We sell low-priced family games and want a portable, retractable table-tennis net that turns an ordinary table at home into a playing table.
It will be sold as one set, ready to use, to families with children.

1. Tables: any width up to 1,600 mm, including the regulation 1,525 mm, with tops 15 to 45 mm thick. Count on a flat band 55 mm deep along the edge, above and below, of which the outermost 10 mm may be rounded off.
2. Fitting: one hand for each end, no tools, a few seconds, and no more than 45 N from the hand.
3. Playing height: the net's top stands at the regulation 152.5 mm above the table and is nowhere more than 10 mm off. The ends must stay upright under the net's own pull.
4. Packing away: nobody should have to roll or fold the net by hand. The closed set must hold together when it is picked up by one end.
5. Closed size: at most 150 mm wide, 50 mm deep and 210 mm high. Mass at most 500 g.
6. Rough use: a 100 N push on whatever the user operates, or a 100 N tug on the fully drawn net, must break nothing.
7. Surroundings: dry rooms, 5 to 35 °C.
8. Volume and cost: 200,000 sets a year. It is a cheap product, so cost weighs heavily in every choice.
9. Maker: a moulder of household plastics. Its moulds may have at most two moving cores besides the two halves. Assembly is by hand at benches, with no welding.

The designer's answer:

**What the table and the net demand**

1. *Loads.* The net must be tight enough not to sag and weak enough not to tip its posts. A 144 mm knitted net weighs about 12 g a metre, or 0.118 N/m. The clamp is weakest on a 15 mm top and hardest to open at full travel. Those two ends size its spring.

2. *Place of the posts.* Each post stands on the table with its clamp just outside the edge. It takes 46.8 mm of the 55 mm band. The net pulls the clamp's upright against the table's edge, so friction need not hold that pull. A 1,600 mm table then needs 1,600 - 2 x 46.8 = 1,506 mm of free net. I provide 1,700 mm.

**Where the net goes**

3. *Two rollers, each with half of the net.* One roller would save a set of parts. At 1,506 mm its roll is about 39 mm across, and its spring works through some 28 turns, preload included. In the spring that fits here, that strains the wire 0.4 x 28 x 2π / 7,500 = 0.94%, where I expect it to take a set. With two rollers the worst case, at 1,700 mm, is 20.7 turns and 0.69%. Both posts also use the same mouldings.

4. *Roll and chamber.* Half of the net, 860 mm at 0.5 mm thick, winds on a 22 mm tube to 32.8 mm across. The flanges are 34.8 mm, to hold a loose wind. The chamber is 36.1 mm at its narrowest, inside a post 42 mm deep.

5. *Rewind spring.* It is a long torsion coil of 0.8 mm music wire inside the tube, at 3.47 N mm a turn. Eleven turns of preload pull 11 x 3.47 / 16.4 = 2.3 N on the closed set. A post weighs about 2.0 N, so the springs alone hold it only while the hand is steady: a lift quicker than 0.3 N / 0.2 kg = 1.5 m/s² parts the posts. Before release the set needs a catch, which the model doesn't have. I have still to work out a hold that suits two like posts and lets go by hand, in a shape that needs no further core in the housing's or the cap's mould. Winding adds coils: 165.7 x 0.8 = 133 mm at full pull, within the 137 mm that the open-wound coil occupies. Two arbors and a finned core, all 13 mm across, support it where its bore closes to 13.6 mm.

6. *No lock on the rollers.* The springs keep the net taut at any table width. At 1,600 mm they pull 19.4 x 3.47 / 12.2 = 5.5 N, and the sag is 0.118 x 1.506² / (8 x 5.5) = 6 mm. At 4 N it would be 8.4 mm, with only 8.5 mm under the net. But if a child lets go of a post at this width, the springs put about 3.7 N x 1.5 m = 5.6 J into it and throw it at the other post at up to 7 m/s, which can hurt a child. Before release each roller needs a brake that bites only at speed, which the model doesn't have. I have still to work out the speed at which it bites, its room in the post, and how it takes its half of the energy, 5.6 / 2 = 2.8 J, time after time.

7. *Setting the preload.* The lower spring plug has two pawls in a six-tooth ratchet. A 4 mm hex key turns it from below after the post is closed, so nobody has to hold a wound spring during assembly.

**Clamping with one thumb**

8. *A spring plunger, not a screw.* From a 15 to a 45 mm top, an M8 screw of 1.25 mm pitch takes 24 turns. Here the thumb pushes a plunger down 55 mm, which lowers the jaw one to one and leaves 10 mm of room on the thickest top.

9. *A long, soft clamp spring.* It has 1 mm wire, 8.5 mm outside diameter and 62 active coils, for 0.39 N/mm. It gives 15 N shut, 21 N on a 15 mm top and 37 N at full travel. Half the coils would double the rate: 21 + 40 x 0.78 = 52 N, over the limit. The spring stands inside the plunger, which guides it along its length.

10. *No jamming.* On a 45 mm top the jaw carries 33 N, at worst at its nose, 51 mm from the spring's axis. The plunger's guides are then about 115 mm apart, so each takes 33 x 51 / 115 = 15 N. At a friction of 0.3 the two hold back 9 N, well under 33 N.

11. *Jaw.* An elastomer block grips the underside. Its face has 1° of toe-in, so that the nose touches first and the face comes flat as the plunger bends.

**Making 400,000 of each post part**

At this volume each moulding earns its own steel tool.

- Housing, ABS: two halves and a long core from each end, which uses up the limit of two moving cores. The cores need 0.5° of draft, so the chamber narrows downward and the net's slot widens from 1.6 mm at the top to 4.3 mm at the bottom.
- Cap, ABS: one side core for each snap hook's barb.
- Plunger, ABS: open at the back, so the spring's way needs no long core. One core forms the lower end and its screw holes.
- Base plate and foot, ABS: straight pull, with ribs instead of thick sections.
- Jaw block, TPE: straight pull, an even shell.
- Spring plug, PA6, for its springy pawls. Idler bush and drive plug, acetal, which run on nylon and on steel.
- Roller, PVC, and spring core, HDPE: extruded to one section and sawn.
- Axle: 4 mm steel wire, cut, chamfered and zinc-plated. Both springs are coiled from wire.
- Bought: the knitted net with a sewn sleeve at each end, twelve 2.5 mm thread-forming screws and four wide M2.5 washers.

**Building a post from the bottom up**

1. Stand the spring plug in the base plate, then add the idler bush and the axle.
2. Slide on the spring core, the rewind spring and the roller.
3. Slide the net's sleeves over the rollers and glue them against turning. Wind half of the net on each roller, then fit the drive plugs.
4. Lower the housings with the net in their slots. Screw on the plates and snap on the caps.
5. Click both spring plugs round by eleven turns together.
6. Put in the clamp springs and plungers from above.
7. Screw the jaw blocks to the feet, and the feet to the plungers.

**Check against the brief**

1. Tables: met. The net reaches across 1,700 + 2 x 46.8 = 1,794 mm, the jaw opens 55 mm, and a post takes 46.8 mm of the band.
2. Fitting: to be tested. The spring takes 37 N at full travel, which leaves 8 N for friction. Friction, a thumb's reach over 55 mm and the time taken are still open.
3. Height: met by calculation, with 152.5 mm at the posts and 6 mm of sag at 1,600 mm, where 10 mm is allowed. Upright: met by calculation against tipping over. The net tips a post with 5.5 N x 88 mm = 0.48 N m, measured from the middle of a 15 mm top's edge. On a 15 mm top with a rounded edge the clamp resists with about 20 N x 35 mm = 0.7 N m. Lean and knocks are to be tested.
4. Packing away: met for the winding. The user frees one post and guides it back while the springs wind. Holding together: not met by the springs alone. The closed set has 2.3 N against 2.0 N, a thin margin that more clicks of preload can raise, but 4 N would take 18.9 turns, or 28.6 at full pull, where I expect the wire to take a set. A jerk can part the posts for a moment.
5. Size and mass: met, at 135 x 42 x 190 mm against 150 x 50 x 210 mm and an estimated 410 g against 500 g, both without the brakes and the catch.
6. Rough use: to be tested. Of a 100 N push, 63 N reaches the housing's stops. A 100 N tug bends the roller to about 9 MPa. Letting go of a post at full width: not safe until the rollers have their brakes.
7. Surroundings: the bare spring wire suits dry rooms. Creep of the ABS at 35 °C is to be tested.
8. Volume: not shown yet. The processes suit 400,000 of each post part a year, but the moulds' cavities and cycle times and the bench hours are still to be worked out. Cost: not costed. Moulds, parts and bench hours must be priced before release.
9. Maker: met, but for the brakes and the catch, which are still to be checked. No mould has more than two moving cores, and nothing is welded. The housing and the cap have no core to spare.

**Trade-offs I accept**

- The net pulls harder than a light clamp would like. Less pull would let it sag almost to the table.
- The posts stand on the playing surface, not outside it.
- The grip's crests and the lip's upper corners are over 4 mm thick, because a straight core cannot follow them, and they may sink. The neck beside the lip is only about 1.3 mm at the bottom.
- The housing's mould parts at the barrel's widest line, which leaves a witness line to polish.
- The spring plug can be put in upside down. This shows only when the next piece will not fit.
- The closed posts may settle about 2 mm out of line, as the net crosses between their lips.

design.py (build123d, millimetres) builds the pieces and their assembly, and ends with product, the parts list, where each made piece names the folder of its shop programs. Its other words: bodies: what moves as one, the first standing still; joins: how the copies of a body hold; joints: a tree, each at 0 in the pose drawn; lifted: off the floor for this move; stops: copies that meet at the end of a range; couples: gears, screws, belts and cables; springs: their two ends; cables: drawn only; order: each copy with the way it comes from, and how far; show: about six seconds of the product at work; slings: cloth or cord fast to two bodies; yearly: how many are made in a year; spec: the ratings, loads, sizes and flows of such a product.

FILE: design.py
"""Retractable table-tennis net: two like clamping posts, each with a spring roller that takes half of the net."""
from functools import cache
from math import asin, copysign, cos, degrees, pi, radians, sin, sqrt, tan

from build123d import *


# A post's pieces share one origin: x runs outward from the lip's face, z up from the sole.
DRAFT = 0.5
LEAN = tan(radians(DRAFT))
PLAY, FIT = 0.3, 0.15  # of running and of locating fits
SKIN, RIB = 2, 1.2
AXIS_X, BARREL_R, FLANK = 25.5, 21, 16.5  # the egg-shaped plan: a circle and two flanks; the back is as the front
SOLE_Z, JAW_Z, BASE_Z = 2, 14, 18  # tops of the sole, the jaw block and the base plate
SEAM_Z, SLOPE = 182.5, 8  # the housing's sloping top, at the chamber's axis
OVER_Z = SEAM_Z + 10  # clear above it

# Housing
CUT_X, CUT_Z, CUT_R, CUT_ROUND = 46.5, 132, 13, 0.8  # the cutaway for the plunger
GRIP_X = 48.5  # where the flanks give way to the grip
GRIP = [(BASE_Z, 67.2), (22, 67), (33, 63.9), (44, 66), (55, 63), (66, 65.3), (77, 62.2), (88, 64.6),
        (98, 61.5), (109, 61.2), (117, 64), (128, 64)]  # height and reach of crests and finger hollows
LIP_W, LIP_ROOT, LIP_DRAFT, LIP_R, LIP_BLEND = 13, 10, 5, 1.8, 4
LIP_Z, LIP_RAKE = 176, 30  # the lip's upper end
WALL, PARTITION = 1.6, 1.6  # at their thinnest
SLOT_W, SLOT_Z, SLOT_ROUND, SLOT_BLEND, BRIDGE = 1.6, 170, 0.8, 2, 3  # the net's slot ends above the upper flange and its float
MOUTH_Z = SLOT_Z + SLOT_ROUND  # the slot's rounded end, on the lip's face
FUNNEL_W = SLOT_W + 2 * (MOUTH_Z - BASE_Z) * LEAN  # the slot at its bottom
FUNNEL_ANGLE, FUNNEL_X = 44, 12  # the hollow behind the slot
SHUT_GAP, SHUT_DRAFT = 2, 3  # the faces on which the two long cores shut, from the chamber's axis at BOSS_Z
CHANNEL_TIP = (62.7, 58.8)  # at the bottom and at the top
PAD_W, PAD_Z, PAD_ANGLE, PAD_GAP = 3, 114, 45, 0.35  # the plunger's upper guides and stops
BOSS_R, BOSS_Z = 2.6, 30
PLATE_SCREWS = [(41.8, 12.8), (41.8, -12.8)]
RIM_GATE_X, RIM_GATE_T, RIM_GATE_W = 63.8, 1.5, 5  # the gate, on the inner side of the bottom rim

# Cap
CAP_H, CAP_TAPER, TOP_ROUND = 4.5, 0.8, 1
CAP_END = CUT_X - PLAY  # behind the face that the plunger slides on
CAP_WALL, SPIGOT_H, SPIGOT_WALL, SOCKET_D, SOCKET_Z, SOCKET_MOUTH = 2.4, 3, 1.3, 8, 174, 7
HOOK_X = (6.6, 44.6)  # the hooks' outer faces
HOOK_W, HOOK_T, HOOK_L, BARB, BARB_H = 6, 1.2, 8, 0.9, 2.5
HOOK_ROOM = HOOK_W + 4
CATCH_PLAY = 0.2  # over a barb

# Plunger and clamp spring
STEM_X, STEM_R, HEAD_R = CUT_X + PLAY, 10.7, 12.2
FLARE_Z, RIM_Z, FLARE_R, HEAD_DROP = 175, 177.3, 1.5, 1  # the head lies a little under the cap
STEM_Z, STEM_WALL, STEM_BOSS_Z, GATE_W = 6.5, 1.7, 18, 1
WAY_W, ABUTMENT_Z = 9.4, 179  # the spring's room
FOOT_SCREWS = [(49.4, 7.4), (49.4, -7.4)]
STROKE = 55  # takes a 50 mm top
SPRING_X, SPRING_D, SPRING_WIRE = 51.1, 8.5, 1
SPRING_COILS, SPRING_FREE = 62, 200  # 15 N shut, 21 N on a 15 mm top, 37 N wide open
SPRING_L = ABUTMENT_Z - BASE_Z

# Base plate, foot and jaw block
JAW_END, HEEL_TIP, HEEL_Z = CUT_X, 67.4, BASE_Z - PLAY
HEEL_X = STEM_X + 0.2  # behind the plunger's back, so that it rises past the table's edge
NOSE_Z, NOSE_BLEND, JAW_ROUND, EDGE_ROUND = 7.5, 1, 1.2, 0.5
TOE_IN, ARM_Z = 1, 11.2  # the jaw leads with its nose, and lies flat once the plunger bends under the spring
RIM_W, TONGUE_L, POCKET_R = 3, 20, 0.6
BRACES, BRACE_PITCH, BRACE_T, BRACE_X, BRACE_H = 5, 4.4, 1.5, 32, 1.3  # ribs that carry the tongue
COLLAR_X, COLLAR_TIP, COLLAR_H, COLLAR_PLAY = 44.2, 60, 5, 0.2
STUB_X, STUB_H, STUB_T, STUB_ROUND = 7, 2, 1.4, 0.7  # the stub is the slot's lower end, below the lower flange's face
STUB_GAP = 0.05  # to the funnel's flanks: too narrow for the net's tape
PIN_D, PIN_BORE, PIN_H = 6, 3.2, 6  # centres the clamp spring
TEETH, TOOTH_R, TOOTH_H, RING_D, BEARING_D = 6, 10.9, 1, 27, 10.8  # the ratchet that holds the preload
SOCKET_PLAY, HEEL_CORE_X = 0.1, 55
RELIEF_H, RELIEF_MARGIN = 0.5, 0.8  # the heel's pocket under the housing's gate, whose mark stands up to 0.5 proud
JAW_SCREWS, JAW_SCREW_L, TIP_ROOM = [(16, 0), (34, 0)], 8, 0.6
CUP_D, CUP_BORE, CUP_Z, CUP_FLOOR, JAW_BOSS_D = 11.6, 8.5, 8, 1.5, 5.5  # the jaw block's cups, and the foot's bosses under them
NECK_D, SQUEEZE = 5, 0.3  # a boss's neck rises through the cup's floor and stops the washer at this squeeze
WASHER_D, WASHER_BORE, WASHER_T = 8, 2.7, 0.8  # DIN 9021 M2.5
WASHER_Z = CUP_Z + CUP_FLOOR - SQUEEZE
JAW_SCREW_Z = WASHER_Z + WASHER_T
SCREW_D, SCREW_L, SCREW_HEAD = 2.5, 10, (4.8, 2.1)  # thread-forming pan head
PILOT, SCREW_HOLE, SCREW_BORE = 2, 2.9, 5.4
PLATE_SCREW_Z, FOOT_SCREW_Z = JAW_Z + 2.4, STEM_Z - SKIN

# Roller, about its own axis
ROD_D, ROD_L, ROD_Z, ROD_FLOAT = 4, 165, 19, 0.8
TUBE_D, TUBE_WALL, TUBE_Z, TUBE_L = 22, 1.4, 21, 147
KEYS, KEY_W, KEY_H = 3, 3, 0.6  # grooves in the smooth bore
FLANGE_D, FLANGE_T, PLUG_L, END_FLOAT = 34.8, 1.2, 4, 0.8  # the flanges take a loose wind of 0.6 a layer, the chamber 0.7
SHOULDER_D, RAMP_D = 24, 28  # the net's sleeve stands on a shoulder of the lower flange
ARBOR_D, ARBOR_WALL, JOURNAL_PLAY, THRUST_D, ROD_BOSS_D = 13, 1.6, 0.4, 16, 7  # the coil's bore closes to 13.6 at full pull
SLIT_W, SLIT_L = 1.2, 22  # longer than the coil can close up, so no knock frees a tang
PIVOT_D, PIVOT_Z, HEX_AF, HEX_DEPTH = 7, 14.4, 4, 3  # a 4 mm hex key (ISO 2936) winds the spring through the base plate
PAWL_Z, PAWL_H, PAWL_T, PAWL_R, PAWL_SPAN, PAWL_ROOT = 16.4, 2.8, 1.2, 10.2, 76, 10  # span and root in degrees
COIL_D, COIL_WIRE, COIL_PITCH, COIL_TURNS = 15.3, 0.8, 0.88, 156  # the rewind spring as preloaded, at its mean diameter
PRELOAD = 11  # turns: the net pulls 2.3 N shut, more than a post weighs, and 5.3 N across a 1525 table
COIL_Z, TANG_R, TANG_L = 26, 1.6, 2
COIL_L = COIL_TURNS * COIL_PITCH
TANG_TIP = sqrt((COIL_D / 2 - TANG_R) ** 2 - TANG_R**2) - TANG_L
SEAT_Z = COIL_Z - COIL_WIRE / 2
FINS, FIN_T, CORE_L = 6, 1, 93.6  # carries the coil from arbor to arbor; a tang passes between two fins

# Net
NET_TOP = 152.5  # above the table: the ITTF height
NET_H, EXTENSION, NET_L = 144, 1700, 860  # NET_L is wound on each roller
NET_Z = JAW_Z + NET_TOP - NET_H
MESH, STRAND, MESH_T = 5, (0.4, 0.6), 0.3  # upright and level threads
TAPE_W, NET_T, GLUE = 10, 0.5, 0.05  # the tapes folded over both edges, and the glue under a hem
BEND = (2.9, 1)  # where the net turns over a slot's lip
ROLL_R = sqrt((TUBE_D / 2 + NET_T) ** 2 + NET_L * NET_T / pi)
TURNS = (ROLL_R - sqrt(ROLL_R**2 - EXTENSION / 2 * NET_T / pi)) / NET_T  # of a roller, for the whole extension

SEAM = Plane((AXIS_X, 0, SEAM_Z), x_dir=(cos(radians(SLOPE)), 0, -sin(radians(SLOPE))),
             z_dir=(sin(radians(SLOPE)), 0, cos(radians(SLOPE))))
JAW_FACE = Plane((0, 0, JAW_Z), x_dir=(cos(radians(TOE_IN)), 0, -sin(radians(TOE_IN))),
                 z_dir=(sin(radians(TOE_IN)), 0, cos(radians(TOE_IN))))
FROM_X = (Align.MIN, Align.CENTER)
STANDING = (Align.CENTER, Align.CENTER, Align.MIN)


def level(z):
    return Plane.XY.offset(z)


def polar(r, angle):
    return Vector(r, 0).rotate(Axis.Z, angle)


def extrude_drafted(amount, angle=DRAFT, mode=Mode.ADD):
    """Extrudes the pending sketch along z; its walls close in by angle, or open out if that is negative."""
    for prism in extrude(amount=amount, mode=Mode.PRIVATE).solids():
        start = prism.faces().sort_by(Axis.Z)[0 if amount > 0 else -1].center()
        add(prism.draft(prism.faces().filter_by(Axis.Z, reverse=True), Plane(start, z_dir=(0, 0, amount)), angle), mode=mode)


def seam_z(x):
    return SEAM_Z - (x - AXIS_X) * tan(radians(SLOPE))


def catch_z(x):
    return seam_z(x) - HOOK_L


def lip_top(depth=0.0):
    return Plane((0, 0, LIP_Z), z_dir=(-sin(radians(LIP_RAKE)), 0, cos(radians(LIP_RAKE)))).offset(-depth)


def cored_hole(d, depth):
    """A blind hole up from z = 0, drafted about its middle."""
    return Solid.make_cone(d / 2 + depth * LEAN * 0.6, d / 2 - depth * LEAN * 0.6, depth)


def egg(start=None, end=None, tip=None, inset=0.0):
    """A post's plan, less inset: round or cut off at start, and rounded to tip or cut off at end."""
    s, c, r = sin(radians(FLANK)), cos(radians(FLANK)), BARREL_R - inset
    x0, x1 = start or AXIS_X + r * s, end or tip - (r - (tip - AXIS_X) * s)
    y0, y1 = [(r - (x - AXIS_X) * s) / c for x in (x0, x1)]
    with BuildSketch() as plan:
        with BuildLine():
            Line((x0, -y0), (x1, -y1))
            Line((x1, -y1), (x1, y1)) if end else ThreePointArc((x1, -y1), (tip, 0), (x1, y1))
            Line((x1, y1), (x0, y0))
            Line((x0, y0), (x0, -y0)) if start else ThreePointArc((x0, y0), (AXIS_X - r, 0), (x0, -y0))
        make_face()
    return plan.sketch


def lip_plan():
    root = LIP_W / 2 + LIP_ROOT * tan(radians(LIP_DRAFT))
    with BuildSketch() as plan:
        Polygon((0, -LIP_W / 2), (LIP_ROOT, -root), (LIP_ROOT, root), (0, LIP_W / 2), align=None)
    return plan.sketch


def jaw_plan(blend):
    """Barrel and lip, as the base plate and the jaw block follow them."""
    with BuildSketch() as plan:
        add(egg(end=JAW_END))
        add(lip_plan())
        fillet(plan.vertices().group_by(Axis.X)[1], blend)
        fillet(plan.vertices().group_by(Axis.X)[0], LIP_R)
    return plan.sketch


def funnel(x1, inset=0.0):
    x0 = WALL + inset
    y0 = FUNNEL_W / 2 - inset * tan(radians(45 - FUNNEL_ANGLE / 2))
    y1 = y0 + (x1 - x0) * tan(radians(FUNNEL_ANGLE))
    with BuildSketch() as plan:
        Polygon((x0, -y0), (x1, -y1), (x1, y1), (x0, y0), align=None)
    return plan.sketch


def stem_plan(play=0.0):
    with BuildSketch() as plan:
        with Locations((STEM_X, 0)):
            Circle(STEM_R + play)
        split(bisect_by=Plane.YZ.offset(STEM_X - play))
    return plan.sketch


def grip_section(z):
    """The grip's plan at height z, as one smooth curve; its reach swings between the rows of GRIP."""
    (z0, x0), (z1, x1) = next(pair for pair in zip(GRIP, GRIP[1:]) if z <= pair[1][0])
    plan = egg(GRIP_X, tip=x0 + (x1 - x0) * (1 - cos(pi * (z - z0) / (z1 - z0))) / 2)
    rim = Wire(plan.edges().sort_by(Axis.X)[1:])
    ways = [(rim % t) * (rim.length / 12) for t in (0, 1)]
    curve = Edge.make_spline([rim @ (k / 12) for k in range(13)], ways, parameters=list(range(13)), scale=False)
    return level(z) * Face(Wire([curve, Edge.make_line(rim @ 1, rim @ 0)]))


@cache
def housing_outside():
    with BuildPart() as lip:
        with BuildSketch(level(BASE_Z)):
            add(lip_plan())
        extrude(amount=OVER_Z - BASE_Z)
        split(bisect_by=lip_top(), keep=Keep.BOTTOM)
        fillet([e for e in lip.edges() if e.center().X < LIP_ROOT - 1 and e.center().Z > BASE_Z + 1], LIP_R)
    with BuildPart() as body:
        with BuildSketch(level(BASE_Z)):
            add(egg(end=GRIP_X))
        extrude(amount=OVER_Z - BASE_Z)
        add(lip.part)
        fillet([e for e in body.edges(Select.NEW) if e.center().Z > BASE_Z + 1], LIP_BLEND)
        loft([grip_section(z) for z in range(BASE_Z, GRIP[-1][0] + 1, 2)])
        with BuildSketch(Plane.XZ):  # cutaway and shoulder
            with BuildLine():
                arc = JernArc((CUT_X, CUT_Z), (0, -1), CUT_R, 90 - SLOPE)
                shoulder = PolarLine(arc @ 1, 20, -SLOPE)
                Polyline(shoulder @ 1, ((shoulder @ 1).X, OVER_Z), (CUT_X, OVER_Z), arc @ 0)
            make_face()
        extrude(amount=BARREL_R, both=True, mode=Mode.SUBTRACT)
        split(bisect_by=SEAM, keep=Keep.BOTTOM)
        cutaway = [f for f in body.faces() if f.bounding_box().min.X > CUT_X - 0.1 and f.bounding_box().min.Z > PAD_Z]
        fillet([e for f in cutaway for e in f.edges() if e.bounding_box().size.Z > 0.01], CUT_ROUND)
    return body.part


def chamber_plan(z):
    """The net chamber, which narrows from the top down to the bosses."""
    inset = (seam_z(0) - z) * LEAN
    return egg(end=CUT_X - PARTITION - inset, inset=WALL + inset)


@cache
def notch():
    """The V in which the funnel meets the chamber. It stands square to the funnel's flanks, so both cores end blunt."""
    with BuildPart() as vee:
        with BuildSketch(level(BASE_Z)):
            Rectangle(AXIS_X, 2 * BARREL_R, align=FROM_X)
        extrude(amount=catch_z(HOOK_X[0]) - BASE_Z)
        for angle in (FUNNEL_ANGLE, -FUNNEL_ANGLE):
            back = Plane((AXIS_X, 0, BOSS_Z), z_dir=polar(1, angle) + (0, 0, tan(radians(SHUT_DRAFT))))
            split(bisect_by=back.offset(-SHUT_GAP), keep=Keep.BOTTOM)
    return vee.part


@cache
def upper_room():
    with BuildPart() as room:
        with BuildSketch(level(BOSS_Z)):
            add(chamber_plan(BOSS_Z))
        extrude_drafted(OVER_Z - BOSS_Z, -DRAFT)
        add(notch(), mode=Mode.SUBTRACT)
    return room.part


@cache
def lower_room():
    """All that opens to the housing's bottom: plunger channel, funnel, and the room round the bosses."""
    draw = (CUT_Z - BASE_Z) * LEAN
    with BuildPart() as wedge:
        with BuildSketch(level(BASE_Z)) as throat:  # the funnel blends into the slot, where the net runs
            add(funnel(AXIS_X))
            Rectangle(2 * WALL, FUNNEL_W)
            fillet(throat.vertices().group_by(Axis.X)[1], SLOT_BLEND)
        extrude_drafted(catch_z(HOOK_X[0]) - BASE_Z)
        add(notch(), mode=Mode.INTERSECT)
    with BuildPart() as bridge:  # the slot's upper end, rounded toward the roll
        with BuildSketch(level(SLOT_Z)):
            Rectangle(2 * BRIDGE, LIP_W)
        extrude_drafted(OVER_Z - SLOT_Z, -DRAFT)
        fillet(bridge.edges().group_by(Axis.Z)[0].sort_by(Axis.X)[-1], SLOT_BLEND)
    with BuildPart() as room:
        with BuildSketch(level(BOSS_Z)):
            add(chamber_plan(BOSS_Z))
        extrude_drafted(BASE_Z - BOSS_Z, -DRAFT)
        with BuildSketch(level(BASE_Z)):  # the partition stops short of the base plate's collar
            with Locations((COLLAR_X, 0)):
                Rectangle(4, 2 * (PLATE_SCREWS[0][1] - BOSS_R) + 1)
        extrude_drafted(COLLAR_H + PLAY)
        with BuildSketch(level(BASE_Z)):  # screw bosses in the corners
            with Locations(*[(x + BOSS_R, y + copysign(BOSS_R, y)) for x, y in PLATE_SCREWS]):
                RectangleRounded(4 * BOSS_R, 4 * BOSS_R, BOSS_R)
        extrude_drafted(BOSS_Z - BASE_Z, -DRAFT, mode=Mode.SUBTRACT)
        with BuildSketch(level(BASE_Z)):  # room for the collar's back
            add(egg(COLLAR_X - FIT, CUT_X, inset=WALL + 0.05))
        extrude_drafted(COLLAR_H + PLAY)
        loft([level(BASE_Z) * egg(CUT_X - draw, tip=CHANNEL_TIP[0], inset=WALL),
              level(CUT_Z) * egg(CUT_X, tip=CHANNEL_TIP[1], inset=WALL + draw)])
        with BuildSketch(level(PAD_Z)):  # guide pads
            with Locations((STEM_X, 0)), PolarLocations(STEM_R + PAD_GAP, 2, -PAD_ANGLE, 4 * PAD_ANGLE):
                Rectangle(PAD_W, PAD_W, align=FROM_X)
        extrude_drafted(CUT_Z - PAD_Z, -DRAFT, mode=Mode.SUBTRACT)
        add(wedge.part)
        add(bridge.part, mode=Mode.SUBTRACT)
        split(bisect_by=Plane.YZ.offset(SLOT_ROUND))
        split(bisect_by=lip_top(WALL), keep=Keep.BOTTOM)
        with Locations(*[(x, y, BASE_Z) for x, y in PLATE_SCREWS]):
            add(cored_hole(PILOT, SCREW_L))
    return room.part


@cache
def side_openings():
    """The slot's rounded mouth, and the window for the cap's outer hook."""
    with BuildPart() as openings:
        for z, width in ((BASE_Z, FUNNEL_W), (MOUTH_Z, SLOT_W)):
            with BuildSketch(level(z)):
                Rectangle(2 * SLOT_ROUND, width + 2 * SLOT_ROUND)
                with Locations((SLOT_ROUND, 0)), GridLocations(0, width + 2 * SLOT_ROUND, 1, 2):
                    Circle(SLOT_ROUND, mode=Mode.SUBTRACT)
        loft(ruled=True)
        with Locations((SLOT_ROUND, 0, MOUTH_Z)):  # its upper end is as round as its sides
            Cylinder(SLOT_ROUND, LIP_W, rotation=(90, 0, 0), mode=Mode.SUBTRACT)
        with Locations((CUT_X - PARTITION - 1, 0, catch_z(HOOK_X[1]))):
            Box(PARTITION + 2, HOOK_W + 1, BARB_H + 1, align=(Align.MIN, Align.CENTER, Align.MAX))
    return openings.part


def make_housing():
    with BuildPart() as housing:
        add(housing_outside())
        for room in (upper_room(), lower_room(), side_openings()):
            add(room, mode=Mode.SUBTRACT)
    return housing.part


def on_slope(plan, height):
    """A plan, seen from above, laid on the plane that lies height over the seam."""
    return section(extrude(plan, OVER_Z, dir=(0, 0, 1)), SEAM.offset(height), mode=Mode.PRIVATE)


def make_cap():
    rim = [on_slope(egg(end=CAP_END), 0), on_slope(egg(end=CAP_END - 0.2, inset=CAP_TAPER), CAP_H)]
    ceiling = SEAM.offset(CAP_H - CAP_WALL)
    spigot = [on_slope(egg(end=CUT_X - PARTITION - k, inset=WALL + k), h) for k, h in ((FIT, 0), (2 * FIT, -SPIGOT_H))]
    hollow = [on_slope(egg(end=CUT_X - PARTITION - k, inset=WALL + k), h)
              for k, h in ((FIT + SPIGOT_WALL, -SPIGOT_H), (2 * FIT + SPIGOT_WALL, CAP_H - CAP_WALL))]
    with BuildPart() as inner:  # the axle's socket and two snap hooks
        for x, way in zip(HOOK_X, (-1, 1)):
            catch, tip = catch_z(x) - CATCH_PLAY, catch_z(x) - BARB_H
            with BuildSketch(Plane.XZ):
                Polygon(*[(x + way * u, z) for u, z in ((0, OVER_Z), (0, catch), (BARB, catch), (BARB, catch - 0.5),
                          (-0.2, tip), (-HOOK_T, tip), (-HOOK_T - 0.3, OVER_Z))][::way], align=None)
            extrude(amount=HOOK_W, both=True)
        with BuildSketch(level(OVER_Z)):
            Rectangle(CUT_X, HOOK_W, align=FROM_X)
        extrude_drafted(-30, 1, mode=Mode.INTERSECT)
        with BuildSketch(level(SOCKET_Z)):
            with Locations((AXIS_X, 0)):
                Circle(SOCKET_D / 2)
        extrude_drafted(20, -1)
        split(bisect_by=ceiling.offset(1), keep=Keep.BOTTOM)
    with BuildPart() as cap:
        loft(rim)
        fillet(cap.faces().filter_by(SEAM).sort_by(Axis.Z)[-1].edges(), TOP_ROUND)
        loft(spigot)
        loft(hollow, mode=Mode.SUBTRACT)
        with Locations(SEAM):  # the spigot is open at the hooks
            Box(2 * BARREL_R + 10, HOOK_ROOM, 10, align=(Align.CENTER, Align.CENTER, Align.MAX), mode=Mode.SUBTRACT)
        add(inner.part)
        with Locations((AXIS_X, 0, SOCKET_Z)):
            add(cored_hole(ROD_D + PLAY, ROD_Z + ROD_L + ROD_FLOAT - SOCKET_Z), mode=Mode.SUBTRACT)
            Cone(SOCKET_MOUTH / 2, 0, SOCKET_MOUTH / 2, align=STANDING, mode=Mode.SUBTRACT)  # leads the axle in
        with Locations((HOOK_X[1], 0, seam_z(HOOK_X[1]))):  # level over the outer barb, for its side core
            Box(5, HOOK_ROOM, 2, align=(Align.MIN, Align.CENTER, Align.MAX), mode=Mode.SUBTRACT)
    return cap.part

def make_plunger():
    with BuildPart() as pockets:  # the spring's way between two ribs, open at the back
        with BuildSketch(Plane.YZ.offset(STEM_X)):
            with Locations((0, ABUTMENT_Z)):
                Rectangle(WAY_W, ABUTMENT_Z, align=(Align.CENTER, Align.MAX))
            with Locations((WAY_W / 2 + RIB, STEM_BOSS_Z)):
                Rectangle(STEM_R, ABUTMENT_Z - STEM_BOSS_Z, align=Align.MIN)
            mirror(about=Plane.YZ)
        extrude(amount=STEM_R, taper=DRAFT)
        with Locations((STEM_X, 0)):
            Cylinder(STEM_R - STEM_WALL, SEAM_Z, align=STANDING, mode=Mode.INTERSECT)
    with BuildPart() as plunger:
        with BuildSketch(Plane.XZ.shift_origin((STEM_X, 0, 0))):
            Polygon((0, STEM_Z), (STEM_R, STEM_Z), (STEM_R, FLARE_Z), (HEAD_R, RIM_Z), (HEAD_R, OVER_Z), (0, OVER_Z), align=None)
        revolve(axis=Axis((STEM_X, 0, 0), (0, 0, 1)))
        fillet([e for e in plunger.edges().filter_by(GeomType.CIRCLE) if FLARE_Z - 1 < e.center().Z < RIM_Z + 1], FLARE_R)
        split(bisect_by=SEAM.offset(CAP_H - HEAD_DROP), keep=Keep.BOTTOM)
        fillet(plunger.faces().sort_by(Axis.Z)[-1].edges(), TOP_ROUND)
        split(bisect_by=Plane.YZ.offset(STEM_X))
        add(pockets.part, mode=Mode.SUBTRACT)
        with Locations(*[(x, y, STEM_Z) for x, y in FOOT_SCREWS]):
            add(cored_hole(PILOT, SCREW_L), mode=Mode.SUBTRACT)
    return plunger.part

def ratchet():
    """Ramps that let the pawls click round clockwise, and square faces that stop them the other way."""
    pitch = 360 / TEETH
    with BuildSketch() as teeth:
        with BuildLine():
            for k in range(TEETH):
                start = PAWL_SPAN / 2 + k * pitch
                ramp = ThreePointArc(*[polar(TOOTH_R + TOOTH_H * t, start + pitch * t) for t in (0, 0.5, 1)])
                Line(ramp @ 1, polar(TOOTH_R, start + pitch))
        make_face()
    return teeth.sketch


def make_base_plate():
    floor = JAW_Z + SKIN
    with BuildPart() as plate:
        with BuildSketch(level(BASE_Z)):
            add(jaw_plan(LIP_BLEND))
        extrude_drafted(JAW_Z - BASE_Z, 2)
        fillet(plate.edges().group_by(Axis.Z)[0], EDGE_ROUND)
        with BuildSketch(level(BASE_Z)):  # tongue: the clamp spring's seat
            with Locations((SPRING_X + (SPRING_D - TONGUE_L) / 2, 0)):
                SlotOverall(TONGUE_L, WAY_W - 2 * PLAY)
        extrude_drafted(JAW_Z - BASE_Z, 1)
        with BuildSketch(level(BASE_Z)) as pockets:  # between the ribs
            add(egg(end=COLLAR_X - 1, inset=RIM_W))
            add(funnel(FUNNEL_X, FIT + STUB_T))
            with Locations(*PLATE_SCREWS):
                Circle(SCREW_BORE / 2 + 1.5, mode=Mode.SUBTRACT)
            with Locations((AXIS_X, 0)):
                Circle(RING_D / 2, mode=Mode.SUBTRACT)
                Rectangle(RIB, 2 * BARREL_R, mode=Mode.SUBTRACT)
                with GridLocations(0, BRACE_PITCH, 1, BRACES):
                    Rectangle(BARREL_R, BRACE_T, align=FROM_X, mode=Mode.SUBTRACT)
            fillet([v for v in pockets.vertices() if v.X > AXIS_X - 1 and abs(v.Y) < BRACE_PITCH], POCKET_R)
        extrude(amount=floor - BASE_Z, mode=Mode.SUBTRACT)
        with BuildSketch(level(BASE_Z)):  # the ratchet's ring and the ribs stand above the rim
            with Locations((BRACE_X, 0)), GridLocations(0, BRACE_PITCH, 1, BRACES):
                Rectangle(COLLAR_X + 1 - BRACE_X, BRACE_T, align=FROM_X)
            with Locations((AXIS_X, 0)):
                Circle(RING_D / 2)
        extrude_drafted(BRACE_H, 3)
        with BuildSketch(level(floor)), Locations((AXIS_X, 0)):
            add(ratchet())
        extrude_drafted(BASE_Z + BRACE_H - floor, -1, mode=Mode.SUBTRACT)
        with Locations((AXIS_X, 0, floor)):  # bearing for the spring plug
            Cylinder(BEARING_D / 2, BASE_Z - floor, align=STANDING)
        with Locations((AXIS_X, 0, JAW_Z)):
            add(cored_hole(PIVOT_D + PLAY, BASE_Z - JAW_Z), mode=Mode.SUBTRACT)
        with BuildSketch(level(BASE_Z)):  # collar: the plunger's lower guide
            add(egg(COLLAR_X + FIT, tip=COLLAR_TIP, inset=WALL + 2 * FIT))
            add(stem_plan(COLLAR_PLAY), mode=Mode.SUBTRACT)
        extrude_drafted(COLLAR_H, 1)
        with BuildSketch(level(BASE_Z)):  # stub in the funnel, which keeps the slot open
            add(funnel(STUB_X, STUB_GAP))
            add(funnel(FUNNEL_X, FIT + STUB_T), mode=Mode.SUBTRACT)
        extrude_drafted(STUB_H)
        crest = plate.edges(Select.LAST).group_by(Axis.Z)[-1].sort_by(SortBy.LENGTH)
        fillet(crest[:-2], STUB_ROUND)  # the two long edges stay square, so that no groove opens along the flanks
        with Locations((SPRING_X, 0, BASE_Z)):
            Cone(PIN_D / 2, PIN_D / 2 - PLAY, PIN_H, align=STANDING)
        with Locations((SPRING_X, 0, floor)):
            Cone(PIN_BORE / 2 - 0.2, PIN_BORE / 2, BASE_Z + PIN_H - floor, align=STANDING, mode=Mode.SUBTRACT)
        with Locations(Plane((0, 0, JAW_Z), x_dir=(1, 0, 0), z_dir=(0, 0, -1))), Locations(*PLATE_SCREWS):
            CounterBoreHole(SCREW_HOLE / 2, SCREW_BORE / 2, PLATE_SCREW_Z - JAW_Z, BASE_Z - JAW_Z)
    return plate.part


def make_foot():
    with BuildPart() as foot:
        with BuildSketch():
            add(egg(tip=HEEL_TIP))
        extrude_drafted(HEEL_Z)
        with BuildSketch(level(SOLE_Z)):
            Rectangle(HEEL_X, 3 * BARREL_R, align=FROM_X)
        extrude_drafted(HEEL_Z, -DRAFT, mode=Mode.SUBTRACT)
        fillet(foot.edges().group_by(Axis.Z)[0], EDGE_ROUND)
        with BuildSketch(level(SOLE_Z)):  # ribbed arm under the jaw block
            add(egg(end=STEM_X + 1, inset=SKIN + FIT))
        extrude_drafted(ARM_Z - SOLE_Z, 1)
        with BuildSketch(level(ARM_Z)) as pockets:
            add(egg(end=STEM_X - 2.2, inset=2 * SKIN))
            with Locations((AXIS_X, 0)):
                Rectangle(2 * BARREL_R, RIB, mode=Mode.SUBTRACT)
            with Locations(*JAW_SCREWS):
                Rectangle(RIB, 2 * BARREL_R, mode=Mode.SUBTRACT)
                Circle(JAW_BOSS_D / 2, mode=Mode.SUBTRACT)
            fillet(pockets.vertices(), POCKET_R)
        extrude_drafted(SOLE_Z - ARM_Z, 1, mode=Mode.SUBTRACT)
        with BuildSketch(level(CUP_Z)), Locations(*JAW_SCREWS):  # the ribs take the jaw block's cups between them
            Circle(CUP_D / 2 + FIT)
        extrude_drafted(ARM_Z - CUP_Z, -1, mode=Mode.SUBTRACT)
        with BuildSketch(level(CUP_Z)), Locations(*JAW_SCREWS):  # necks: the screws' hard seats
            Circle(NECK_D / 2)
        extrude(amount=WASHER_Z - CUP_Z)
        with Locations(*[(x, y, WASHER_Z) for x, y in JAW_SCREWS]):
            add(cored_hole(PILOT, JAW_SCREW_L - WASHER_T + TIP_ROOM), rotation=(180, 0, 0), mode=Mode.SUBTRACT)
        with BuildSketch(level(STEM_Z)):  # socket for the plunger
            add(stem_plan(SOCKET_PLAY))
        extrude_drafted(HEEL_Z - STEM_Z, -0.7, mode=Mode.SUBTRACT)
        with Locations((STEM_X, 0, STEM_Z)):  # clears the plunger's gate mark
            Box(GATE_W, 2 * STEM_R - 2, 0.4, align=(Align.MIN, Align.CENTER, Align.MAX), mode=Mode.SUBTRACT)
        with BuildSketch(level(HEEL_Z)), Locations((RIM_GATE_X, 0)):  # clears the housing's gate mark
            RectangleRounded(RIM_GATE_T + 2 * RELIEF_MARGIN, RIM_GATE_W + 2 * RELIEF_MARGIN, RELIEF_MARGIN)
        extrude_drafted(-RELIEF_H, 3, mode=Mode.SUBTRACT)
        with BuildSketch():  # room for the screws' heads
            add(stem_plan(SOCKET_PLAY))
        extrude_drafted(FOOT_SCREW_Z, 1, mode=Mode.SUBTRACT)
        with BuildSketch():  # the heel is cored from below
            add(egg(HEEL_CORE_X, tip=HEEL_TIP - SKIN, inset=SKIN))
            with Locations((STEM_X, 0)):
                Circle(STEM_R + 1.8, mode=Mode.SUBTRACT)
        extrude_drafted(HEEL_Z - SKIN, mode=Mode.SUBTRACT)
        with Locations(*[(x, y, STEM_Z) for x, y in FOOT_SCREWS]):
            Hole(SCREW_HOLE / 2, SKIN)
    return foot.part


def make_jaw_block():
    with BuildPart() as block:
        with BuildSketch(level(JAW_Z)):
            add(jaw_plan(NOSE_BLEND))
        extrude_drafted(NOSE_Z - JAW_Z, 1)
        split(bisect_by=JAW_FACE, keep=Keep.BOTTOM)
        fillet(block.faces().filter_by(JAW_FACE)[0].edges(), JAW_ROUND)
        with BuildSketch(Plane.XZ):  # the nose's lower edge is round
            with Locations((JAW_ROUND, NOSE_Z + JAW_ROUND)):
                Rectangle(2 * JAW_ROUND, 2 * JAW_ROUND, align=Align.MAX)
                Circle(JAW_ROUND, mode=Mode.SUBTRACT)
        extrude(amount=LIP_W, both=True, mode=Mode.SUBTRACT)
        with BuildSketch(level(NOSE_Z)):
            step = (JAW_Z - NOSE_Z) * tan(radians(1))
            add(egg(end=JAW_END - step, inset=step))
        extrude_drafted(SOLE_Z - NOSE_Z, 1)
        with BuildSketch(level(SOLE_Z)):
            add(egg(end=JAW_END + 1, inset=SKIN))
        extrude_drafted(ARM_Z - SOLE_Z, 1, mode=Mode.SUBTRACT)
        with BuildSketch(level(NOSE_Z)):  # the nose is cored from below
            with Locations((SKIN, 0)):
                RectangleRounded(2.5, LIP_W - 2 * SKIN, 1, align=FROM_X)
        extrude_drafted(ARM_Z - NOSE_Z, 1, mode=Mode.SUBTRACT)
        with BuildSketch(level(CUP_Z)), Locations(*JAW_SCREWS):  # cups that sink the screws' heads and washers
            Circle(CUP_D / 2)
        extrude_drafted(ARM_Z - CUP_Z, -1)
        with BuildSketch(level(CUP_Z + CUP_FLOOR)), Locations(*JAW_SCREWS):
            Circle(CUP_BORE / 2)
        extrude_drafted(JAW_Z - CUP_Z, -1, mode=Mode.SUBTRACT)
        with Locations(*[(x, y, JAW_Z) for x, y in JAW_SCREWS]):
            Hole(NECK_D / 2 + SOCKET_PLAY)
    return block.part


def make_clamp_spring():
    with BuildPart() as spring:
        with BuildSketch():
            Circle(SPRING_D / 2)
            Circle(SPRING_D / 2 - SPRING_WIRE, mode=Mode.SUBTRACT)
        extrude(amount=SPRING_L)
    return spring.part


def make_axle():
    with BuildPart() as rod:
        Cylinder(ROD_D / 2, ROD_L, align=STANDING)
        chamfer(rod.edges().filter_by(GeomType.CIRCLE), 0.5)
    return rod.part


def tube_bore(play=0.0):
    """The roller's inside, with the grooves that key its end pieces."""
    r = TUBE_D / 2 - TUBE_WALL - play
    with BuildSketch() as bore:
        Circle(r)
        with PolarLocations(r, KEYS):
            RectangleRounded(2 * KEY_H, KEY_W - 2 * play, 0.2)
    return bore.sketch


def make_roller():
    with BuildPart() as roller:
        with BuildSketch():
            Circle(TUBE_D / 2)
            add(tube_bore(), mode=Mode.SUBTRACT)
        extrude(amount=TUBE_L)
    return roller.part


def make_spring_core():
    bore = (ROD_D + PLAY) / 2
    with BuildPart() as core:
        with BuildSketch() as star:
            Circle(bore + FIN_T)
            with PolarLocations(0, FINS // 2):
                SlotOverall(ARBOR_D, FIN_T)
            fillet([v for v in star.vertices() if Vector(v).length < bore + 2 * FIN_T], FIN_T / 2)
            Circle(bore, mode=Mode.SUBTRACT)
        extrude(amount=CORE_L)
    return core.part


def tube_end(way):
    """Flange and keyed spigot; the shoulder is at z = 0 and the spigot points along way."""
    with BuildPart() as end:
        with BuildSketch():
            Circle(FLANGE_D / 2)
        extrude(amount=-way * FLANGE_T)
        with BuildSketch():
            add(tube_bore(FIT))
        extrude_drafted(way * PLUG_L)
    return end.part


def make_idler_bush():
    with BuildPart() as bush:
        with BuildSketch(Plane.XZ):  # the shoulder sets the net midway between the flanges, and its ramp leads the wind up to it
            bore, rise = TUBE_D / 2 + FIT, NET_Z - TUBE_Z
            Polygon((bore, 0), (RAMP_D / 2, 0), (SHOULDER_D / 2, rise), (bore, rise), align=None)
        revolve(axis=Axis.Z)
        add(tube_end(1))
        Hole((ARBOR_D + JOURNAL_PLAY) / 2)
    return bush.part


def make_drive_plug():
    with BuildPart() as plug:
        add(tube_end(-1))
        with BuildSketch(level(-PLUG_L)):  # arbor for the spring, slit for its tang
            Circle(ARBOR_D / 2)
            Circle(ARBOR_D / 2 - ARBOR_WALL, mode=Mode.SUBTRACT)
            with Locations((COIL_WIRE / 2, 0)):
                Rectangle(SLIT_W, ARBOR_D, align=(Align.MAX, Align.MIN), mode=Mode.SUBTRACT)
        extrude_drafted(-SLIT_L)
        with BuildSketch(level(FLANGE_T)):  # cored from above, round the hub
            Circle(TUBE_D / 2 - TUBE_WALL - FIT - RIB)
            Circle(SOCKET_D / 2, mode=Mode.SUBTRACT)
        extrude_drafted(ARBOR_WALL - PLUG_L - FLANGE_T, 1, mode=Mode.SUBTRACT)
        with BuildSketch(level(FLANGE_T)):  # the hub ends under the cap's socket
            Circle(SOCKET_D / 2)
        extrude_drafted(SOCKET_Z - END_FLOAT - TUBE_Z - TUBE_L - FLANGE_T, 1)
        Hole((ROD_D + PLAY) / 2)
    return plug.part


def pawl():
    """A springy arm that spirals out from the hub to the root of a ratchet tooth."""
    tip, end = TOOTH_R + TOOTH_H - FIT, PAWL_SPAN / 2
    middle, hub = (PAWL_R + tip) / 2 - FIT, THRUST_D / 2 - 0.5
    with BuildSketch() as arm:
        with BuildLine():
            outer = ThreePointArc(polar(PAWL_R, -end), (middle, 0), polar(tip, end))
            inner = ThreePointArc(polar(tip - PAWL_T, end), (middle - PAWL_T, 0), polar(PAWL_R - PAWL_T, PAWL_ROOT - end))
            Line(outer @ 1, inner @ 0)
            Polyline(inner @ 1, polar(hub, PAWL_ROOT - end), polar(hub, -end), outer @ 0)
        make_face()
        fillet(arm.vertices().sort_by_distance(inner @ 1)[0], 0.4)
    return arm.sketch


def make_spring_plug():
    """Its heights are those of the post."""
    collar, top = TUBE_Z - FLANGE_T, SEAT_Z + SLIT_L
    with BuildPart() as plug:
        with BuildSketch(level(PAWL_Z)):  # the hub carries the idler bush
            Circle(THRUST_D / 2)
        extrude_drafted(collar - PAWL_Z)
        with BuildSketch(level(PAWL_Z)), PolarLocations(0, 2):
            add(pawl())
        extrude(amount=PAWL_H)
        with Locations((0, 0, PAWL_Z)):  # it stands on the base plate's bearing
            Cylinder(BEARING_D / 2 + PLAY, BASE_Z - PAWL_Z, align=STANDING, mode=Mode.SUBTRACT)
        with BuildSketch(level(BASE_Z)):
            Circle(PIVOT_D / 2)
        extrude_drafted(PIVOT_Z - BASE_Z)
        with BuildSketch(level(PIVOT_Z)):
            RegularPolygon((HEX_AF + FIT) / 2, 6, major_radius=False)
        extrude_drafted(HEX_DEPTH, mode=Mode.SUBTRACT)
        with BuildSketch(level(collar)):  # journal for the idler bush, and arbor for the spring
            Circle(ARBOR_D / 2)
            Circle(ARBOR_D / 2 - ARBOR_WALL, mode=Mode.SUBTRACT)
        extrude_drafted(top - collar)
        with BuildSketch(level(collar)):  # boss for the axle
            Circle(ROD_BOSS_D / 2)
        extrude_drafted(SEAT_Z - collar)
        with BuildSketch(level(SEAT_Z)):  # slit for the tang
            with Locations((-COIL_WIRE / 2, 0)):
                Rectangle(SLIT_W, ARBOR_D, align=Align.MIN)
        extrude_drafted(SLIT_L, -DRAFT, mode=Mode.SUBTRACT)
        with Locations((0, 0, SEAT_Z)):
            add(cored_hole(ROD_D + FIT, SEAT_Z - ROD_Z), rotation=(180, 0, 0), mode=Mode.SUBTRACT)
    return plug.part


def make_rewind_spring():
    """A right-hand torsion spring; each end turns inward as a tang, on the +y side."""
    with BuildPart() as spring:
        with BuildSketch(level(-COIL_WIRE / 2)):
            Circle((COIL_D + COIL_WIRE) / 2)
            Circle((COIL_D - COIL_WIRE) / 2, mode=Mode.SUBTRACT)
        extrude(amount=COIL_L + COIL_WIRE)
        for z, way in ((0, 1), (COIL_L, -1)):
            with BuildLine(level(z)) as tang:
                leg = Line((0, TANG_TIP), (0, TANG_TIP + TANG_L))
                JernArc(leg @ 1, leg % 1, TANG_R, way * 80)
            with BuildSketch(Plane((0, TANG_TIP, z), z_dir=(0, 1, 0))):
                Circle(0.47 * COIL_WIRE)
            sweep(path=tang.wire())
    return spring.part


def make_net_roll():
    """Half of the net, wound up; the innermost layer is its hem, a sewn sleeve round the roller."""
    with BuildPart() as roll:
        Cylinder(ROLL_R, NET_H, align=STANDING)
        Hole(TUBE_D / 2 + GLUE)
    return roll.part


def make_net_end():
    """The free stretch of net, from one roll over the lips of both slots to the other."""
    axis, bend, r = Vector(AXIS_X, 0), Vector(BEND), ROLL_R + NET_T / 2
    reach = (bend - axis).length
    start = axis + polar(r, 90 + degrees(asin(r / reach) - asin(bend.Y / reach)))
    pitch = MESH * cos(radians(FUNNEL_ANGLE))
    with BuildPart() as net:
        for z, height, thickness in ((0, TAPE_W, NET_T), (0, NET_H, MESH_T), (NET_H - TAPE_W, TAPE_W, NET_T)):
            with BuildSketch(level(z)):
                with BuildLine():
                    Polyline(start, bend, -bend, -start)
                    offset(amount=thickness / 2, kind=Kind.INTERSECTION)
                make_face()
            extrude(amount=height)
        with BuildSketch(Plane.XZ.offset(-ROLL_R)):
            with Locations((0, NET_H / 2)), GridLocations(pitch, MESH, int(2 * start.X / pitch), int((NET_H - 2 * TAPE_W) / MESH)):
                Rectangle(pitch - STRAND[0], MESH - STRAND[1])
        extrude(amount=2 * ROLL_R, mode=Mode.SUBTRACT)
    return net.part


def make_screw(length=SCREW_L):
    with BuildPart() as screw:
        with BuildSketch(Plane.XZ):
            r, h = SCREW_HEAD[0] / 2, SCREW_HEAD[1]
            Polygon((0, -length), (0.25, -length), (SCREW_D / 2, 2 - length), (SCREW_D / 2, 0), (r, 0), (r, 1.2), (1.6, h), (0, h), align=None)
        revolve(axis=Axis.Z)
    return screw.part


def make_jaw_washer():
    with BuildPart() as washer:
        Cylinder(WASHER_D / 2, WASHER_T, align=STANDING)
        Hole(WASHER_BORE / 2)
    return washer.part


if __name__ == "__main__":
    posts = [Rot(0, 0, 180), Pos()]
    housing, cap, plate, plunger = make_housing(), make_cap(), make_base_plate(), make_plunger()
    foot, block, spring, screw = make_foot(), make_jaw_block(), make_clamp_spring(), make_screw()
    axle, spring_plug, bush, coil, core = make_axle(), make_spring_plug(), make_idler_bush(), make_rewind_spring(), make_spring_core()
    roller, drive_plug, roll, short_screw, washer = make_roller(), make_drive_plug(), make_net_roll(), make_screw(JAW_SCREW_L), make_jaw_washer()
    assembly = Compound(children=[
        *[post * housing for post in posts],  # Housing
        *[post * cap for post in posts],  # Cap
        *[post * plate for post in posts],  # Base plate
        *[post * plunger for post in posts],  # Plunger
        *[post * foot for post in posts],  # Foot
        *[post * block for post in posts],  # Jaw block
        *[post * Pos(SPRING_X, 0, BASE_Z) * spring for post in posts],  # Clamp spring
        *[post * Pos(x, y, PLATE_SCREW_Z) * Rot(180, 0, 0) * screw for post in posts for x, y in PLATE_SCREWS],  # Plate screw
        *[post * Pos(x, y, FOOT_SCREW_Z) * Rot(180, 0, 0) * screw for post in posts for x, y in FOOT_SCREWS],  # Foot screw
        *[post * Pos(x, y, JAW_SCREW_Z) * short_screw for post in posts for x, y in JAW_SCREWS],  # Jaw screw
        *[post * Pos(x, y, WASHER_Z) * washer for post in posts for x, y in JAW_SCREWS],  # Jaw washer
        *[post * Pos(AXIS_X, 0, ROD_Z) * axle for post in posts],  # Axle
        *[post * Pos(AXIS_X, 0, 0) * spring_plug for post in posts],  # Spring plug
        *[post * Pos(AXIS_X, 0, TUBE_Z) * bush for post in posts],  # Idler bush
        *[post * Pos(AXIS_X, 0, COIL_Z) * coil for post in posts],  # Rewind spring
        *[post * Pos(AXIS_X, 0, SEAT_Z + SLIT_L) * core for post in posts],  # Spring core
        *[post * Pos(AXIS_X, 0, TUBE_Z) * roller for post in posts],  # Roller
        *[post * Pos(AXIS_X, 0, TUBE_Z + TUBE_L) * drive_plug for post in posts],  # Drive plug
        *[post * Pos(AXIS_X, 0, NET_Z) * roll for post in posts],  # Net roll
        Pos(0, 0, NET_Z) * make_net_end(),  # Net end-1
    ])

UP, DOWN, ACROSS = [0, 0, 1], [0, 0, -1], [1, 0, 0]
TABLE_T = 25
BLUE, BLACK = "#1583e6 plastic", "#222222 plastic"
NET = {"bought": "table-tennis net 1760 x 144, knitted polyester, 12 g a metre, 0.5 thick over its tapes, a sewn sleeve at each end",
       "material": "fabric", "finish": "black fabric"}
SIDES = [(1, "left", -1), (2, "right", 1)]


def both(name):
    return [f"{name}-1", f"{name}-2"]


def screws(name, n):
    return [f"{name} screw-{2 * n - 1}", f"{name} screw-{2 * n}"]


def washers(n):
    return [f"Jaw washer-{2 * n - 1}", f"Jaw washer-{2 * n}"]


product = {
    "name": "Retractable table-tennis net",
    "yearly": 200000,

    "pieces": {
        "Housing": {"folder": "housing", "material": "ABS", "finish": "#dfe3e4 plastic"},
        "Cap": {"folder": "cap", "material": "ABS", "finish": BLACK},
        "Base plate": {"folder": "base_plate", "material": "ABS", "finish": BLACK},
        "Plunger": {"folder": "plunger", "material": "ABS", "finish": BLUE},
        "Foot": {"folder": "foot", "material": "ABS", "finish": BLUE},
        "Jaw block": {"folder": "jaw_block", "material": "TPE", "finish": BLACK},
        "Clamp spring": {"folder": "clamp_spring", "material": "spring steel"},
        "Axle": {"folder": "axle", "material": "mild steel S235", "finish": "zinc steel"},
        "Spring plug": {"folder": "spring_plug", "material": "PA6", "finish": "white plastic"},
        "Idler bush": {"folder": "idler_bush", "material": "acetal (POM)", "finish": "white plastic"},
        "Drive plug": {"folder": "drive_plug", "material": "acetal (POM)", "finish": "white plastic"},
        "Rewind spring": {"folder": "rewind_spring", "material": "spring steel"},
        "Spring core": {"folder": "spring_core", "material": "HDPE", "finish": "white plastic"},
        "Roller": {"folder": "roller", "material": "PVC", "finish": "grey plastic"},
        "Net roll": {**NET, "grams": 11},
        "Net end": {**NET, "grams": 0.5},
        "Plate screw": {"bought": "TAPPING 2.5x10"},
        "Foot screw": {"bought": "TAPPING 2.5x10"},
        "Jaw screw": {"bought": "TAPPING 2.5x8"},
        "Jaw washer": {"bought": "wide washer DIN 9021 M2.5, 2.7 x 8 x 0.8", "material": "steel", "finish": "zinc steel"},
    },
    "bodies": {
        "left post": ["Housing-1"],
        "right post": ["Housing-2", "Cap-2", "Base plate-2", "Axle-2", "Spring plug-2", "Rewind spring-2", "Spring core-2", "Net end-1", *screws("Plate", 2)],
        **{f"{side} roller": [f"Roller-{n}", f"Idler bush-{n}", f"Drive plug-{n}", f"Net roll-{n}"] for n, side, _ in SIDES},
        **{f"{side} jaw": [f"Plunger-{n}", f"Foot-{n}", f"Jaw block-{n}", f"Clamp spring-{n}", *screws("Foot", n), *screws("Jaw", n), *washers(n)] for n, side, _ in SIDES},
    },
    "joins": [
        *[[f"Cap-{n}", f"Housing-{n}", "snap"] for n in (1, 2)],
        *[[f"Net roll-{n}", f"Roller-{n}", "glue"] for n in (1, 2)],  # the hem's sleeve takes a tug, the glue only the torque
    ],

    "joints": [
        # a hand carries the right post, with no guide; the net's hems stop it about 20 past the range
        {"name": "pull", "type": "slide", "on": "left post", "moves": "right post", "at": [0, 0, NET_Z + NET_H / 2], "axis": ACROSS, "range": [0, EXTENSION]},
        *[{"name": f"{side} wind", "type": "hinge", "on": f"{side} post", "moves": f"{side} roller", "at": [way * AXIS_X, 0, TUBE_Z], "axis": UP} for _, side, way in SIDES],
        *[{"name": f"{side} clamp", "type": "slide", "on": f"{side} post", "moves": f"{side} jaw", "at": [way * SPRING_X, 0, BASE_Z],
           "axis": DOWN, "range": [0, STROKE], "lifted": True} for _, side, way in SIDES],
    ],
    "stops": [
        {"joint": "pull", "at": 0, "between": both("Housing")},
        *[{"joint": f"{side} clamp", "at": 0, "between": [f"Jaw block-{n}", f"Base plate-{n}"]} for n, side, _ in SIDES],
        *[{"joint": f"{side} clamp", "at": STROKE, "between": [f"Plunger-{n}", f"Housing-{n}"]} for n, side, _ in SIDES],
    ],
    # the net itself turns the rollers, faster as the rolls thin; this is the mean ratio
    "couples": [{"follows": f"{side} wind", "drive": "pull", "ratio": 360 * TURNS / EXTENSION, "cable": True} for _, side, _ in SIDES],
    "slings": [["Net end-1", "left post", "right post"]],  # it runs through each post's slot and is fast to its roller
    "cables": [
        {"d": 1, "finish": "black fabric",
         "through": [["left roller", [-AXIS_X, -TUBE_D / 2, z], ACROSS], ["left post", [-WALL, 0, z], ACROSS],
                     ["right post", [WALL, 0, z], ACROSS], ["right roller", [AXIS_X, TUBE_D / 2, z], ACROSS]]}
        for z in (NET_Z + 1, NET_Z + NET_H - 1)],
    "springs": [
        *[{"copy": f"Clamp spring-{n}", "from": [f"{side} post", [way * SPRING_X, 0, BASE_Z]], "to": [f"{side} jaw", [way * SPRING_X, 0, ABUTMENT_Z]]} for n, side, way in SIDES],
        *[{"copy": f"Rewind spring-{n}", "from": [f"{side} post", [way * AXIS_X, way * TANG_TIP, COIL_Z]],
           "to": [f"{side} roller", [way * AXIS_X, way * TANG_TIP, COIL_Z + COIL_L]]} for n, side, way in SIDES],
    ],
    "order": [
        {"put": ["Base plate-1"]},
        {"put": ["Base plate-2"], "from": ACROSS, "travel": 20},
        {"put": both("Spring plug"), "from": UP, "travel": 20},
        {"put": both("Idler bush"), "from": UP, "travel": 35},
        {"put": both("Axle"), "from": UP, "travel": 35},
        *[{"put": both(name), "from": UP, "travel": 170} for name in ("Spring core", "Rewind spring", "Roller")],
        {"put": [*both("Net roll"), "Net end-1"], "from": UP, "travel": 170},  # only the hems slide on; the net is wound on after
        {"put": both("Drive plug"), "from": UP, "travel": 50},
        *[step for n in (1, 2) for step in (
            {"put": [f"Housing-{n}"], "from": UP, "travel": 175},
            {"put": screws("Plate", n), "from": DOWN, "travel": 20},
            {"put": [f"Cap-{n}"], "from": UP, "travel": 25})],
        # both spring plugs are now clicked round by PRELOAD turns together, from below
        *[step for n in (1, 2) for step in (
            {"put": [f"Clamp spring-{n}"], "from": UP, "travel": 180},
            {"put": [f"Plunger-{n}"], "from": UP, "travel": 190},
            {"group": f"jaw {n}", "steps": [{"put": [f"Foot-{n}"]}, {"put": [f"Jaw block-{n}"], "from": UP, "travel": 20},
                                            {"put": washers(n), "from": UP, "travel": 20},
                                            {"put": screws("Jaw", n), "from": UP, "travel": 20}]},
            {"put": [f"@jaw {n}"], "from": DOWN, "travel": 25},
            {"put": screws("Foot", n), "from": DOWN, "travel": 20})],
    ],
    "spec": {"size": [135, 42, 190], "grams": 410,
             "work": [{"drive": f"{side} clamp", "by": "hand", "out": f"{side} clamp", "travel": STROKE} for _, side, _ in SIDES],
             "loads": [{"joint": "left clamp", "newtons": 100},  # a thumb's full force; the other post has the same pieces
                       {"on": "Roller-1", "newtons": 100, "way": ACROSS, "at": [TUBE_D / 2 - AXIS_X, 0, NET_Z + NET_H / 2]}]},  # a tug at the net's end
    "show": [
        {"move": {"left clamp": STROKE}, "seconds": 0.8}, {"move": {"left clamp": TABLE_T}, "seconds": 0.5},
        {"move": {"pull": 450, "right clamp": STROKE}, "seconds": 1.8}, {"move": {"right clamp": TABLE_T}, "seconds": 0.6},
        {"move": {"right clamp": STROKE}, "seconds": 0.5}, {"move": {"pull": 0}, "seconds": 1.3},
        {"move": {"left clamp": 0, "right clamp": 0}, "seconds": 0.6},
    ],
}
